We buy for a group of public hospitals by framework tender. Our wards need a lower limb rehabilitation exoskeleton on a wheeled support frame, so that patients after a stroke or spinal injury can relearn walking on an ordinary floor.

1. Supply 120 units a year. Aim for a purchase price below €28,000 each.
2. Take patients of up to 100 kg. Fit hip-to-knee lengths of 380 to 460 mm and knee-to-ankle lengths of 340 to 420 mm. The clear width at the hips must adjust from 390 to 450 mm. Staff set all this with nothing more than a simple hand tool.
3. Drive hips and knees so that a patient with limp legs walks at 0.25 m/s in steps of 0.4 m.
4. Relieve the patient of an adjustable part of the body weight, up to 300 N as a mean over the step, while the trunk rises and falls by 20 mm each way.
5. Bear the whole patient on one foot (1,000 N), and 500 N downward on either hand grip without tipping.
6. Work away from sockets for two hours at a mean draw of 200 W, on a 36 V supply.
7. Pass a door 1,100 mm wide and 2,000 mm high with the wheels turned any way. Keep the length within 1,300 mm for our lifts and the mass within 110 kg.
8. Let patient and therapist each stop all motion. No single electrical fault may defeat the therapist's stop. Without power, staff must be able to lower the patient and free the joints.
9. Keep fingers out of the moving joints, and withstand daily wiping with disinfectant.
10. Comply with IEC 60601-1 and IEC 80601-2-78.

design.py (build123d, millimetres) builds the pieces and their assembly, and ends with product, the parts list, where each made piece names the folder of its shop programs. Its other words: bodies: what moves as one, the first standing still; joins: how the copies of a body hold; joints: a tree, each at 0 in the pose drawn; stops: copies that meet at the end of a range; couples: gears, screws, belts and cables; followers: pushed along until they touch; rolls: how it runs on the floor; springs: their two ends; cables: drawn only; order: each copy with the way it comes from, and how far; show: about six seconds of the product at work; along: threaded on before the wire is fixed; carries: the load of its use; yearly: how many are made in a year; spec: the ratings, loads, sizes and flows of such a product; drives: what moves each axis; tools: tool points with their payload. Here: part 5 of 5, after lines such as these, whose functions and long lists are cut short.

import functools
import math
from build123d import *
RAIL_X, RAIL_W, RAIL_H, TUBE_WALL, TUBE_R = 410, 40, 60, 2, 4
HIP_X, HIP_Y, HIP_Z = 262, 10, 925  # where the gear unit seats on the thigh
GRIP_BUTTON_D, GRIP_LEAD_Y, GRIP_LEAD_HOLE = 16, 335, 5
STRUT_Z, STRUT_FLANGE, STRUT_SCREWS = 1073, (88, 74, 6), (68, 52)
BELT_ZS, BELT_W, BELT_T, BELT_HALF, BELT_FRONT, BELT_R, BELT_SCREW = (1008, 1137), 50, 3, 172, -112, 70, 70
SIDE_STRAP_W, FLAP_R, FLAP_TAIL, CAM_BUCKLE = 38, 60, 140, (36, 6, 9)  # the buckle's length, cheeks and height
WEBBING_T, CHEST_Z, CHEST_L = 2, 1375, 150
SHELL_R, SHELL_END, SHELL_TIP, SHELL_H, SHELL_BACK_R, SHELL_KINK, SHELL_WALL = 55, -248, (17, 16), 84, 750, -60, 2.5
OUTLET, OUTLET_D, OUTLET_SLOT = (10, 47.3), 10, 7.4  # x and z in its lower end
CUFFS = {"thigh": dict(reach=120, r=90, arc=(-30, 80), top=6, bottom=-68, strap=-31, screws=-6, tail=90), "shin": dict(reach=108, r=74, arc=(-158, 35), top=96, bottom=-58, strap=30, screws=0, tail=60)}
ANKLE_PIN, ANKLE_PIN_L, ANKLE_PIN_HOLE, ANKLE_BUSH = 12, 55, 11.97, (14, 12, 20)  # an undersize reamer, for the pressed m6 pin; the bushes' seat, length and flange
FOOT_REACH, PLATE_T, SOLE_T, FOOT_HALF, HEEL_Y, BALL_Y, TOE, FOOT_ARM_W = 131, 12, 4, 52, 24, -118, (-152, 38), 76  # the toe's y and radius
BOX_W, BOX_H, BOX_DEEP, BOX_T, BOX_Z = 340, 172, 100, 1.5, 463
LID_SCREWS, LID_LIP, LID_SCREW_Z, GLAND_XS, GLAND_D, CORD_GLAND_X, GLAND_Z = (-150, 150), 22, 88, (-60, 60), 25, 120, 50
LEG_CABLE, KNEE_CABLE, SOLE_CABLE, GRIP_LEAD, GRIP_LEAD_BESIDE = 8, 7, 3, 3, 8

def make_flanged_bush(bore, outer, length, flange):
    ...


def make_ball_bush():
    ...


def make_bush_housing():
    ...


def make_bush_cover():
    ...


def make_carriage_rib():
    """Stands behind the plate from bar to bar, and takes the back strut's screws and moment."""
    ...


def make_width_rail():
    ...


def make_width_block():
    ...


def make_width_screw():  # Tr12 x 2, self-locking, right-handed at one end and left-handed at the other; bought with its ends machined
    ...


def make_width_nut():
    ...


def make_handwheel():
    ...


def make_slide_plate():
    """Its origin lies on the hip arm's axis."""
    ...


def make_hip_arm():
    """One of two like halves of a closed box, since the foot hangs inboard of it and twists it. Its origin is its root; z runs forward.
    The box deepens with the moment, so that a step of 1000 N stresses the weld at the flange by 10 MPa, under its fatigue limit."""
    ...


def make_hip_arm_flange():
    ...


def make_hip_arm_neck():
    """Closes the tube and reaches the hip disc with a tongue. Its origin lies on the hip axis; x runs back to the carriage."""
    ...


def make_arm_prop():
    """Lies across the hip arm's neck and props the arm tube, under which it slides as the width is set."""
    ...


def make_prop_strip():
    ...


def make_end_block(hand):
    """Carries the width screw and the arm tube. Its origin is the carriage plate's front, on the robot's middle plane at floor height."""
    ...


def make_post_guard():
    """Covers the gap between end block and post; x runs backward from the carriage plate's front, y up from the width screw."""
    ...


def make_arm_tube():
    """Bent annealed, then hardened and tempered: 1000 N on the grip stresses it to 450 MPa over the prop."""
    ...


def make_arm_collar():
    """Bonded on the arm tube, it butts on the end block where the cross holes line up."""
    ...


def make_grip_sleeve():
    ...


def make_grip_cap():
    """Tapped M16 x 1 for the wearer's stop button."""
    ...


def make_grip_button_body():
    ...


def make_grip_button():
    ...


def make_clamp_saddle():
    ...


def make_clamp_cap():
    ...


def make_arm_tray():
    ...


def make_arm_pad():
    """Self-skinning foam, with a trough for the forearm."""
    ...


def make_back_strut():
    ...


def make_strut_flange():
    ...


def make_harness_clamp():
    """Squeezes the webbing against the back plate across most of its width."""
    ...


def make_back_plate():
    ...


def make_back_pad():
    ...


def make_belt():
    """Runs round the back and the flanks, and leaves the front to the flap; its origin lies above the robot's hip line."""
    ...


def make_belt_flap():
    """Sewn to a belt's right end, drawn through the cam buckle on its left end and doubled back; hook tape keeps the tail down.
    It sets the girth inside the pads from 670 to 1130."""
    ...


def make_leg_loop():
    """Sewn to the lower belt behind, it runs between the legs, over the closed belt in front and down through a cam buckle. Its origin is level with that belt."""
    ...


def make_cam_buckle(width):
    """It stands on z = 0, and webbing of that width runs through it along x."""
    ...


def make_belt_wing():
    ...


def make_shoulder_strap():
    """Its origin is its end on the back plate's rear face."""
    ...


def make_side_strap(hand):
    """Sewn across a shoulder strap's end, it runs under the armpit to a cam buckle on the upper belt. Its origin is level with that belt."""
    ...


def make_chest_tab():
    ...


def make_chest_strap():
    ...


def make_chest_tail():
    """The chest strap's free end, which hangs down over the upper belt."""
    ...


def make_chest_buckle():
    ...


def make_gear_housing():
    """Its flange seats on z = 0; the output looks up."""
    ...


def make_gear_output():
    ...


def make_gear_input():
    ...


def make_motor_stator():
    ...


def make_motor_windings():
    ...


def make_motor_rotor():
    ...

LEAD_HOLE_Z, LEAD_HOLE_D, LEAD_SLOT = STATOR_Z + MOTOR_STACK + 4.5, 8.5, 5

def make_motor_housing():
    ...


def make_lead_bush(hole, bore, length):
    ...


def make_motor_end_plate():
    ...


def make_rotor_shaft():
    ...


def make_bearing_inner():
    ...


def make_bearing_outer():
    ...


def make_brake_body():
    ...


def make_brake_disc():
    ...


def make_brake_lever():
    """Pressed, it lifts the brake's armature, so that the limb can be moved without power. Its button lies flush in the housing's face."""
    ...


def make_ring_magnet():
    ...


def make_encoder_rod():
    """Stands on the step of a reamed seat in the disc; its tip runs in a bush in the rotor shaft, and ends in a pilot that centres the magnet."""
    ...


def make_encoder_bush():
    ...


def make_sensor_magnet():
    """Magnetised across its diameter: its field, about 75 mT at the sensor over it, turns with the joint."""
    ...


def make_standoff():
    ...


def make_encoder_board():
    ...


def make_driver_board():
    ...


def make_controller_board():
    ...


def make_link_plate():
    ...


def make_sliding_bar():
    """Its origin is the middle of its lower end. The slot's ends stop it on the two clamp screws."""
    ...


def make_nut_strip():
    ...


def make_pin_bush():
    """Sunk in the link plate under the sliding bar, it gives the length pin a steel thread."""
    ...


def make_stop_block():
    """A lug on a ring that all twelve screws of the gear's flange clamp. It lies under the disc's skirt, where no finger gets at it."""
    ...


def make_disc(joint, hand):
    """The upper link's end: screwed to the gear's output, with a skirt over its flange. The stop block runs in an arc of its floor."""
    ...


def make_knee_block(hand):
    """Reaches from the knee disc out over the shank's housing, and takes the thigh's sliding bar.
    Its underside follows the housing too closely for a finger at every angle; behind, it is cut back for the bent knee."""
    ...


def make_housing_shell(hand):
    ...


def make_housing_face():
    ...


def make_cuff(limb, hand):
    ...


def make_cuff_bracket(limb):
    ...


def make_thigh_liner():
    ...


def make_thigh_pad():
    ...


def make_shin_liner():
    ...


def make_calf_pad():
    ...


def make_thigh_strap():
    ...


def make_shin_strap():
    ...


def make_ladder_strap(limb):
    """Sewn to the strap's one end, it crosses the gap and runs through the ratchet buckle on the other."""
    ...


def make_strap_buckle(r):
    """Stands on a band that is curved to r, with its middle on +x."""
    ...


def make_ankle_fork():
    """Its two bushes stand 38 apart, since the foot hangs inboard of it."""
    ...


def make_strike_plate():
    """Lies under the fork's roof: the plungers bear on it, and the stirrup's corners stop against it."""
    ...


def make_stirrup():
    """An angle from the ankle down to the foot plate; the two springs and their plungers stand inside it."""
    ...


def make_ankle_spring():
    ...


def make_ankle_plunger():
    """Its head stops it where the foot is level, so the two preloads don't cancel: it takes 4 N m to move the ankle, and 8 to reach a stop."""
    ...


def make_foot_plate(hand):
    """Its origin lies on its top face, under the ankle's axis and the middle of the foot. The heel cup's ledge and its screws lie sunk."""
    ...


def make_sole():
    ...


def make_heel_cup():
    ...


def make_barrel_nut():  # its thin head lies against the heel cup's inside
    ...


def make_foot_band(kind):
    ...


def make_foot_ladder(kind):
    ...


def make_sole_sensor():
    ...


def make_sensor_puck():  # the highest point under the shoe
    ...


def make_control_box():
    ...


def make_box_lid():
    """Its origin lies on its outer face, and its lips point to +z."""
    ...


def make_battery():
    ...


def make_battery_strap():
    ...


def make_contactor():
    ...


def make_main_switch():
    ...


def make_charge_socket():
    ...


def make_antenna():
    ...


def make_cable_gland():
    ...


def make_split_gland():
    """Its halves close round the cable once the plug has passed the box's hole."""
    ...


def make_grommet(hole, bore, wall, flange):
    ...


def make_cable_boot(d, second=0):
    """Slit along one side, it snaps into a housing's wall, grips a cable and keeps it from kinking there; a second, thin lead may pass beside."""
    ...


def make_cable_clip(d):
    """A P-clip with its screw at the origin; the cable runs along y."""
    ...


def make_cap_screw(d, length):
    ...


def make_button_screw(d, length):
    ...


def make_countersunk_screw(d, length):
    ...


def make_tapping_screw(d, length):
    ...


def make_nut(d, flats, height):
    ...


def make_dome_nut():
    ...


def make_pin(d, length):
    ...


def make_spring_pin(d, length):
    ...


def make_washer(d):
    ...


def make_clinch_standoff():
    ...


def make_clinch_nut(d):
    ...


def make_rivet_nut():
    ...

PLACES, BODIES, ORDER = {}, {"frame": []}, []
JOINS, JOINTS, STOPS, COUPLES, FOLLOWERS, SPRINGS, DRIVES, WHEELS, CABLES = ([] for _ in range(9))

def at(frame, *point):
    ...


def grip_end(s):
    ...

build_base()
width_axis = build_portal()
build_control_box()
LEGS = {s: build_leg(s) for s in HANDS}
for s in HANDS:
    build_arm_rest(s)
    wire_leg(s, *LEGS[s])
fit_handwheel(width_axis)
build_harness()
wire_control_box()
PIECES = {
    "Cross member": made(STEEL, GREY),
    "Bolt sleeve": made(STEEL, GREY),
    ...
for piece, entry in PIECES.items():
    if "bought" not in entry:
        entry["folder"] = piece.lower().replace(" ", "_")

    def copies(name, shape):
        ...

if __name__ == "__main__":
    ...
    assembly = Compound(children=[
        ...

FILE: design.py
        *copies("Carriage rib", make_carriage_rib()),  # Carriage rib
        *copies("Ball bush", make_ball_bush()),  # Ball bush
        *copies("Bush housing", make_bush_housing()),  # Bush housing
        *copies("Bush cover", make_bush_cover()),  # Bush cover
        *copies("Width rail", make_width_rail()),  # Width rail
        *copies("Width block", make_width_block()),  # Width block
        *copies("Width screw", make_width_screw()),  # Width screw
        *copies("Width nut", make_width_nut()),  # Width nut
        *copies("Width screw bush", make_flanged_bush(10, 12, 10, 18)),  # Width screw bush
        *copies("Spring pin 4x24", make_spring_pin(4, 24)),  # Spring pin 4x24
        *copies("Spring pin 4x16", make_spring_pin(4, 16)),  # Spring pin 4x16
        *copies("Spring pin 4x8", make_spring_pin(4, 8)),  # Spring pin 4x8
        *copies("Handwheel", make_handwheel()),  # Handwheel
        *copies("Left end block", make_end_block(1)),  # Left end block
        *copies("Right end block", make_end_block(-1)),  # Right end block
        *copies("Post guard", make_post_guard()),  # Post guard
        *copies("Slide plate", make_slide_plate()),  # Slide plate
        *copies("Hip arm", make_hip_arm()),  # Hip arm
        *copies("Hip arm flange", make_hip_arm_flange()),  # Hip arm flange
        *copies("Hip arm neck", make_hip_arm_neck()),  # Hip arm neck
        *copies("Arm prop", make_arm_prop()),  # Arm prop
        *copies("Prop strip", make_prop_strip()),  # Prop strip
        *copies("Arm tube", make_arm_tube()),  # Arm tube
        *copies("Arm collar", make_arm_collar()),  # Arm collar
        *copies("Grip sleeve", make_grip_sleeve()),  # Grip sleeve
        *copies("Grip cap", make_grip_cap()),  # Grip cap
        *copies("Grip button body", make_grip_button_body()),  # Grip button body
        *copies("Grip button", make_grip_button()),  # Grip button
        *copies("Grip lead bush", make_lead_bush(GRIP_LEAD_HOLE + 0.08, GRIP_LEAD, 3)),  # Grip lead bush
        *copies("Clamp saddle", make_clamp_saddle()),  # Clamp saddle
        *copies("Clamp cap", make_clamp_cap()),  # Clamp cap
        *copies("Arm tray", make_arm_tray()),  # Arm tray
        *copies("Arm pad", make_arm_pad()),  # Arm pad
        *copies("Back strut", make_back_strut()),  # Back strut
        *copies("Strut flange", make_strut_flange()),  # Strut flange
        *copies("Back plate", make_back_plate()),  # Back plate
        *copies("Back pad", make_back_pad()),  # Back pad
        *copies("Belt", make_belt()),  # Belt
        *copies("Belt flap", make_belt_flap()),  # Belt flap
        *copies("Leg loop", make_leg_loop()),  # Leg loop
        *copies("Belt wing", make_belt_wing()),  # Belt wing
        *copies("Shoulder strap", make_shoulder_strap()),  # Shoulder strap
        *copies("Left side strap", make_side_strap(1)),  # Left side strap
        *copies("Right side strap", make_side_strap(-1)),  # Right side strap
        *copies("Cam buckle", make_cam_buckle(SIDE_STRAP_W)),  # Cam buckle
        *copies("Belt buckle", make_cam_buckle(BELT_W)),  # Belt buckle
        *copies("Harness clamp", make_harness_clamp()),  # Harness clamp
        *copies("Chest tab", make_chest_tab()),  # Chest tab
        *copies("Chest strap", make_chest_strap()),  # Chest strap
        *copies("Chest tail", make_chest_tail()),  # Chest tail
        *copies("Chest buckle", make_chest_buckle()),  # Chest buckle
        *copies("Link plate", make_link_plate()),  # Link plate
        *copies("Gear housing", make_gear_housing()),  # Gear housing
        *copies("Gear output", make_gear_output()),  # Gear output
        *copies("Gear input", make_gear_input()),  # Gear input
        *copies("Stop block", make_stop_block()),  # Stop block
        *copies("Rotor shaft", make_rotor_shaft()),  # Rotor shaft
        *copies("Motor rotor", make_motor_rotor()),  # Motor rotor
        *copies("Motor stator", make_motor_stator()),  # Motor stator
        *copies("Motor windings", make_motor_windings()),  # Motor windings
        *copies("Motor housing", make_motor_housing()),  # Motor housing
        *copies("Motor end plate", make_motor_end_plate()),  # Motor end plate
        *copies("Bearing outer ring", make_bearing_outer()),  # Bearing outer ring
        *copies("Bearing inner ring", make_bearing_inner()),  # Bearing inner ring
        *copies("Brake body", make_brake_body()),  # Brake body
        *copies("Brake disc", make_brake_disc()),  # Brake disc
        *copies("Brake release lever", make_brake_lever()),  # Brake release lever
        *copies("Rotor encoder magnet", make_ring_magnet()),  # Rotor encoder magnet
        *copies("Encoder rod", make_encoder_rod()),  # Encoder rod
        *copies("Encoder bush", make_encoder_bush()),  # Encoder bush
        *copies("Output encoder magnet", make_sensor_magnet()),  # Output encoder magnet
        *copies("Standoff M3x25", make_standoff()),  # Standoff M3x25
        *copies("Encoder board", make_encoder_board()),  # Encoder board
        *copies("Driver board", make_driver_board()),  # Driver board
        *copies("Left hip disc", make_disc("hip", 1)),  # Left hip disc
        *copies("Right hip disc", make_disc("hip", -1)),  # Right hip disc
        *copies("Left knee disc", make_disc("knee", 1)),  # Left knee disc
        *copies("Right knee disc", make_disc("knee", -1)),  # Right knee disc
        *copies("Sliding bar", make_sliding_bar()),  # Sliding bar
        *copies("Nut strip", make_nut_strip()),  # Nut strip
        *copies("Pin bush", make_pin_bush()),  # Pin bush
        *copies("Left knee block", make_knee_block(1)),  # Left knee block
        *copies("Right knee block", make_knee_block(-1)),  # Right knee block
        *copies("Left housing shell", make_housing_shell(1)),  # Left housing shell
        *copies("Right housing shell", make_housing_shell(-1)),  # Right housing shell
        *copies("Housing face", make_housing_face()),  # Housing face
        *copies("Left thigh cuff", make_cuff("thigh", 1)),  # Left thigh cuff
        *copies("Right thigh cuff", make_cuff("thigh", -1)),  # Right thigh cuff
        *copies("Thigh cuff bracket", make_cuff_bracket("thigh")),  # Thigh cuff bracket
        *copies("Left shin cuff", make_cuff("shin", 1)),  # Left shin cuff
        *copies("Right shin cuff", make_cuff("shin", -1)),  # Right shin cuff
        *copies("Shin cuff bracket", make_cuff_bracket("shin")),  # Shin cuff bracket
        *copies("Thigh liner", make_thigh_liner()),  # Thigh liner
        *copies("Thigh pad", make_thigh_pad()),  # Thigh pad
        *copies("Shin liner", make_shin_liner()),  # Shin liner
        *copies("Calf pad", make_calf_pad()),  # Calf pad
        *copies("Thigh strap", make_thigh_strap()),  # Thigh strap
        *copies("Shin strap", make_shin_strap()),  # Shin strap
        *copies("Thigh buckle", make_strap_buckle(CUFFS["thigh"]["r"] + WEBBING_T)),  # Thigh buckle
        *copies("Shin buckle", make_strap_buckle(CUFFS["shin"]["r"] + WEBBING_T)),  # Shin buckle
        *copies("Thigh ladder strap", make_ladder_strap("thigh")),  # Thigh ladder strap
        *copies("Shin ladder strap", make_ladder_strap("shin")),  # Shin ladder strap
        *copies("Ankle fork", make_ankle_fork()),  # Ankle fork
        *copies("Stirrup", make_stirrup()),  # Stirrup
        *copies("Ankle spring", make_ankle_spring()),  # Ankle spring
        *copies("Ankle plunger", make_ankle_plunger()),  # Ankle plunger
        *copies("Strike plate", make_strike_plate()),  # Strike plate
        *copies("Ankle bush", make_flanged_bush(ANKLE_PIN, *ANKLE_BUSH)),  # Ankle bush
        *copies("Ankle pin", make_pin(ANKLE_PIN, ANKLE_PIN_L)),  # Ankle pin
        *copies("Left foot plate", make_foot_plate(1)),  # Left foot plate
        *copies("Right foot plate", make_foot_plate(-1)),  # Right foot plate
        *copies("Sole", make_sole()),  # Sole
        *copies("Heel cup", make_heel_cup()),  # Heel cup
        *copies("Instep strap", make_foot_band("instep")),  # Instep strap
        *copies("Toe strap", make_foot_band("toe")),  # Toe strap
        *copies("Instep ladder strap", make_foot_ladder("instep")),  # Instep ladder strap
        *copies("Toe ladder strap", make_foot_ladder("toe")),  # Toe ladder strap
        *copies("Foot buckle", make_strap_buckle(FOOT_HALF + WEBBING_T / 2)),  # Foot buckle
        *copies("Barrel nut", make_barrel_nut()),  # Barrel nut
        *copies("Sole sensor", make_sole_sensor()),  # Sole sensor
        *copies("Sensor puck", make_sensor_puck()),  # Sensor puck
        *copies("Control box", make_control_box()),  # Control box
        *copies("Box lid", make_box_lid()),  # Box lid
        *copies("Battery strap", make_battery_strap()),  # Battery strap
        *copies("Controller board", make_controller_board()),  # Controller board
        *copies("Battery", make_battery()),  # Battery
        *copies("Contactor", make_contactor()),  # Contactor
        *copies("Main switch", make_main_switch()),  # Main switch
        *copies("Charge socket", make_charge_socket()),  # Charge socket
        *copies("Antenna", make_antenna()),  # Antenna
        *copies("Cable gland", make_cable_gland()),  # Cable gland
        *copies("Split gland", make_split_gland()),  # Split gland
        *copies("Gland nut M25", make_nut(GLAND_D, 32, 6)),  # Gland nut M25
        *copies("Box grommet", make_grommet(16, 12, BOX_T, 20)),  # Box grommet
        *copies("Post grommet", make_grommet(12, 6, TUBE_WALL, 14.5)),  # Post grommet
        *copies("Housing grommet", make_grommet(OUTLET_D, KNEE_CABLE, SHELL_WALL, 12.5)),  # Housing grommet
        *copies("Cable boot 8", make_cable_boot(LEG_CABLE, GRIP_LEAD)),  # Cable boot 8
        *copies("Cable boot 7", make_cable_boot(KNEE_CABLE)),  # Cable boot 7
        *copies("Cable clip 8", make_cable_clip(LEG_CABLE)),  # Cable clip 8
        *copies("Cable clip 3", make_cable_clip(SOLE_CABLE)),  # Cable clip 3
        *copies("Lead bush", make_lead_bush(LEAD_HOLE_D, 7, 6.4)),  # Lead bush
        *copies("Rivet nut M5", make_rivet_nut()),  # Rivet nut M5
        *copies("Button screw M3x6", make_button_screw(3, 6)),  # Button screw M3x6
        *copies("Button screw M3x8", make_button_screw(3, 8)),  # Button screw M3x8
        *copies("Button screw M4x8, nylon patch", make_button_screw(4, 8)),  # Button screw M4x8, nylon patch
        *copies("Button screw M4x6, nylon patch", make_button_screw(4, 6)),  # Button screw M4x6, nylon patch
        *copies("Button screw M4x10, nylon patch", make_button_screw(4, 10)),  # Button screw M4x10, nylon patch
        *copies("Button screw M4x12, thread lock", make_button_screw(4, 12)),  # Button screw M4x12, thread lock
        *copies("Button screw M5x8, thread lock", make_button_screw(5, 8)),  # Button screw M5x8, thread lock
        *copies("Button screw M5x12, thread lock", make_button_screw(5, 12)),  # Button screw M5x12, thread lock
        *copies("Button screw M5x14, thread lock", make_button_screw(5, 14)),  # Button screw M5x14, thread lock
        *copies("Button screw M5x16, thread lock", make_button_screw(5, 16)),  # Button screw M5x16, thread lock
        *copies("Button screw M6x16, thread lock", make_button_screw(6, 16)),  # Button screw M6x16, thread lock
        *copies("Button screw M6x45, thread lock", make_button_screw(6, 45)),  # Button screw M6x45, thread lock
        *copies("Button screw M8x20, thread lock", make_button_screw(8, 20)),  # Button screw M8x20, thread lock
        *copies("Button screw M8x25, thread lock", make_button_screw(8, 25)),  # Button screw M8x25, thread lock
        *copies("Button screw M8x35, thread lock", make_button_screw(8, 35)),  # Button screw M8x35, thread lock
        *copies("Button screw M8x40", make_button_screw(8, 40)),  # Button screw M8x40
        *copies("Cap screw M3x10, thread lock", make_cap_screw(3, 10)),  # Cap screw M3x10, thread lock
        *copies("Cap screw M3x12, thread lock", make_cap_screw(3, 12)),  # Cap screw M3x12, thread lock
        *copies("Cap screw M3x20, thread lock", make_cap_screw(3, 20)),  # Cap screw M3x20, thread lock
        *copies("Cap screw M4x12, thread lock", make_cap_screw(4, 12)),  # Cap screw M4x12, thread lock
        *copies("Cap screw M5x12, thread lock", make_cap_screw(5, 12)),  # Cap screw M5x12, thread lock
        *copies("Cap screw M5x20, class 12.9, thread lock", make_cap_screw(5, 20)),  # Cap screw M5x20, class 12.9, thread lock
        *copies("Cap screw M5x25, thread lock", make_cap_screw(5, 25)),  # Cap screw M5x25, thread lock
        *copies("Cap screw M5x30", make_cap_screw(5, 30)),  # Cap screw M5x30
        *copies("Cap screw M6x16, thread lock", make_cap_screw(6, 16)),  # Cap screw M6x16, thread lock
        *copies("Cap screw M6x20, thread lock", make_cap_screw(6, 20)),  # Cap screw M6x20, thread lock
        *copies("Cap screw M6x20", make_cap_screw(6, 20)),  # Cap screw M6x20
        *copies("Cap screw M6x40, thread lock", make_cap_screw(6, 40)),  # Cap screw M6x40, thread lock
        *copies("Cap screw M8x10, thread lock", make_cap_screw(8, 10)),  # Cap screw M8x10, thread lock
        *copies("Cap screw M8x20, thread lock", make_cap_screw(8, 20)),  # Cap screw M8x20, thread lock
        *copies("Cap screw M8x30, thread lock", make_cap_screw(8, 30)),  # Cap screw M8x30, thread lock
        *copies("Cap screw M16x25, thread lock", make_cap_screw(16, 25)),  # Cap screw M16x25, thread lock
        *copies("Cap screw M10x35", make_cap_screw(10, 35)),  # Cap screw M10x35
        *copies("Cap screw M10x90, thread lock", make_cap_screw(10, 90)),  # Cap screw M10x90, thread lock
        *copies("Clinch nut M4", make_clinch_nut(4)),  # Clinch nut M4
        *copies("Clinch nut M5", make_clinch_nut(5)),  # Clinch nut M5
        *copies("Clinch standoff M3x8", make_clinch_standoff()),  # Clinch standoff M3x8
        *copies("Countersunk screw M4x14, thread lock", make_countersunk_screw(4, 14)),  # Countersunk screw M4x14, thread lock
        *copies("Countersunk screw M5x14, thread lock", make_countersunk_screw(5, 14)),  # Countersunk screw M5x14, thread lock
        *copies("Countersunk screw M6x25, thread lock", make_countersunk_screw(6, 25)),  # Countersunk screw M6x25, thread lock
        *copies("Countersunk screw M6x30, thread lock", make_countersunk_screw(6, 30)),  # Countersunk screw M6x30, thread lock
        *copies("Dome nut M10", make_dome_nut()),  # Dome nut M10
        *copies("Lock nut M4", make_nut(4, 7, 5)),  # Lock nut M4
        *copies("Lock nut M8", make_nut(8, 13, 9.2)),  # Lock nut M8
        *copies("Lock nut M10", make_nut(10, 16, 11.4)),  # Lock nut M10
        *copies("Tapping screw 2.9x9.5", make_tapping_screw(2.9, 9.5)),  # Tapping screw 2.9x9.5
        *copies("Thin nut M6", make_nut(6, 10, 3)),  # Thin nut M6
        *copies("Thin nut M8", make_nut(8, 13, 4)),  # Thin nut M8
        *copies("Thin nut M16", make_nut(16, 24, 8)),  # Thin nut M16
        *copies("Washer M4", make_washer(4)),  # Washer M4
        *copies("Washer M10", make_washer(10)),  # Washer M10
    ])

product = {
    "name": "Lower limb rehabilitation exoskeleton on a wheeled support frame",
    "yearly": 120,
    "pieces": PIECES,
    "bodies": BODIES,
    "joins": JOINS,
    "joints": JOINTS,
    "stops": STOPS,
    "couples": COUPLES,
    "followers": FOLLOWERS,
    "springs": SPRINGS,
    "drives": DRIVES,
    "rolls": {"along": [0, -1, 0], "wheels": WHEELS},
    "order": ORDER,
    "show": [
        {"move": {"lift": 12, "handwheel": 360}, "seconds": 0.8, "steady": True},
        {"move": {"float": 10, "left hip": 32, "left knee": 56, "left ankle": -6, "right hip": -8, "right ankle": 4, "roll": 200}, "seconds": 0.8},
        {"move": {"float": -8, "left hip": 20, "left knee": 0, "left ankle": -8, "right hip": -18, "right knee": 12, "right ankle": -10, "roll": 420}, "seconds": 0.8},
        {"move": {"float": 10, "left hip": -8, "left ankle": 4, "right hip": 32, "right knee": 56, "right ankle": -6, "roll": 640}, "seconds": 0.8},
        {"move": {"float": -8, "left hip": -18, "left knee": 12, "left ankle": -10, "right hip": 20, "right knee": 0, "right ankle": -8, "roll": 860}, "seconds": 0.8},
        {"move": {"float": 0, "left hip": 0, "left knee": 0, "left ankle": 0, "right hip": 0, "right ankle": 0, "roll": 1000}, "seconds": 0.6},
        {"move": {"lift": -24, "float": -20, "left hip": 24, "left knee": 36, "left ankle": -16, "right hip": 24, "right knee": 36, "right ankle": -16}, "seconds": 2.4, "steady": True},
    ],
    "tools": [{"on": "Back plate-1", "at": [0, HIP_Y, STRUT_Z], "payload_kg": 100}],  # the wearer: he stands on the foot plates, and the harness holds his trunk
    "carries": [{"on": ["Back plate-1"], "newtons": 1000}],
    # Rails: the pack gives 36 V and up to 30 A through the main switch and the controller's 25 A fuse. From there the logic rail
    #   (12 V 0.5 A, then 3.3 V 0.6 A) is always on. The drive rail (36 V, 25 A) is precharged through 47 ohms, then switched by two contactors in series.
    # Emergency stops: two on the top crossbar (4 mm cable up the left post) and one on the hand control (5 mm cord). Each has two contacts, one in each
    #   contactor's coil loop (2 A fuse); they drop the drive rail, which a resistor then bleeds. The controller tests each contactor at every start.
    # Brake rail (36 V, 0.8 A): taken from the pack through channel A's stop contacts and a transistor that channel B's hold on. It has a core of its own in
    #   the leg cables and no tie to the drive rail, so either channel sets all four brakes, whatever the firmware does or a back-driven motor feeds in.
    # Without power, the red wheel behind the actuator's gearbox lets the carriage down, and the button in each housing's face frees that joint's brake.
    # Grip buttons: the wearer's stop, on 3 mm leads to the hip drivers' inputs; pressed or unplugged, they halt all drives.
    # Lift actuator (4 A) and its Hall encoder: the controller's bridge (5 A fuse, shunt) and counter input, on a 6 mm cable through the grommet. It runs
    #   only while a key of the hand control is held. Load pin: 3 mm lead to an analogue input; it gives the relief, and stops the lift on a step of 150 N.
    # Each leg: one 8 mm cable (drive rail 2 x 2.5 mm2, brake rail 0.34 mm2, CAN pair) to the hip's driver, and a 7 mm one on to the knee's.
    # Each driver makes its own 12 V and 3.3 V. Motor (7.2 A, 12 A at the peak): three-phase bridge, 4 mm lead. Hall sensors and winding
    #   thermistor: 2 mm lead. Brake (0.2 A): from the brake rail to a low-side switch, 2.5 mm lead. Encoder board: SSI and sine inputs, 2.5 mm lead.
    # Sole sensors: the knee driver's analogue inputs, on a 3 mm lead that ends in their flat tails. Charge socket: straight to the pack's protection board.
    # A jumper plug ends the CAN bus at each knee, where the onward socket stays empty; plugs and splices aren't drawn
    "cables": CABLES,
    "spec": {"grams": 80000, "volts": 36, "watts": 200, "run_hours": 2,
             "loads": [{"on": "Left foot plate-1", "newtons": 1000, "way": [0, 0, -1], "at": at(LEGS[1][2])},  # the wearer on one leg
                       {"on": "Arm tube-1", "newtons": 500, "way": [0, 0, -1], "at": at(grip_end(1))}]},
}
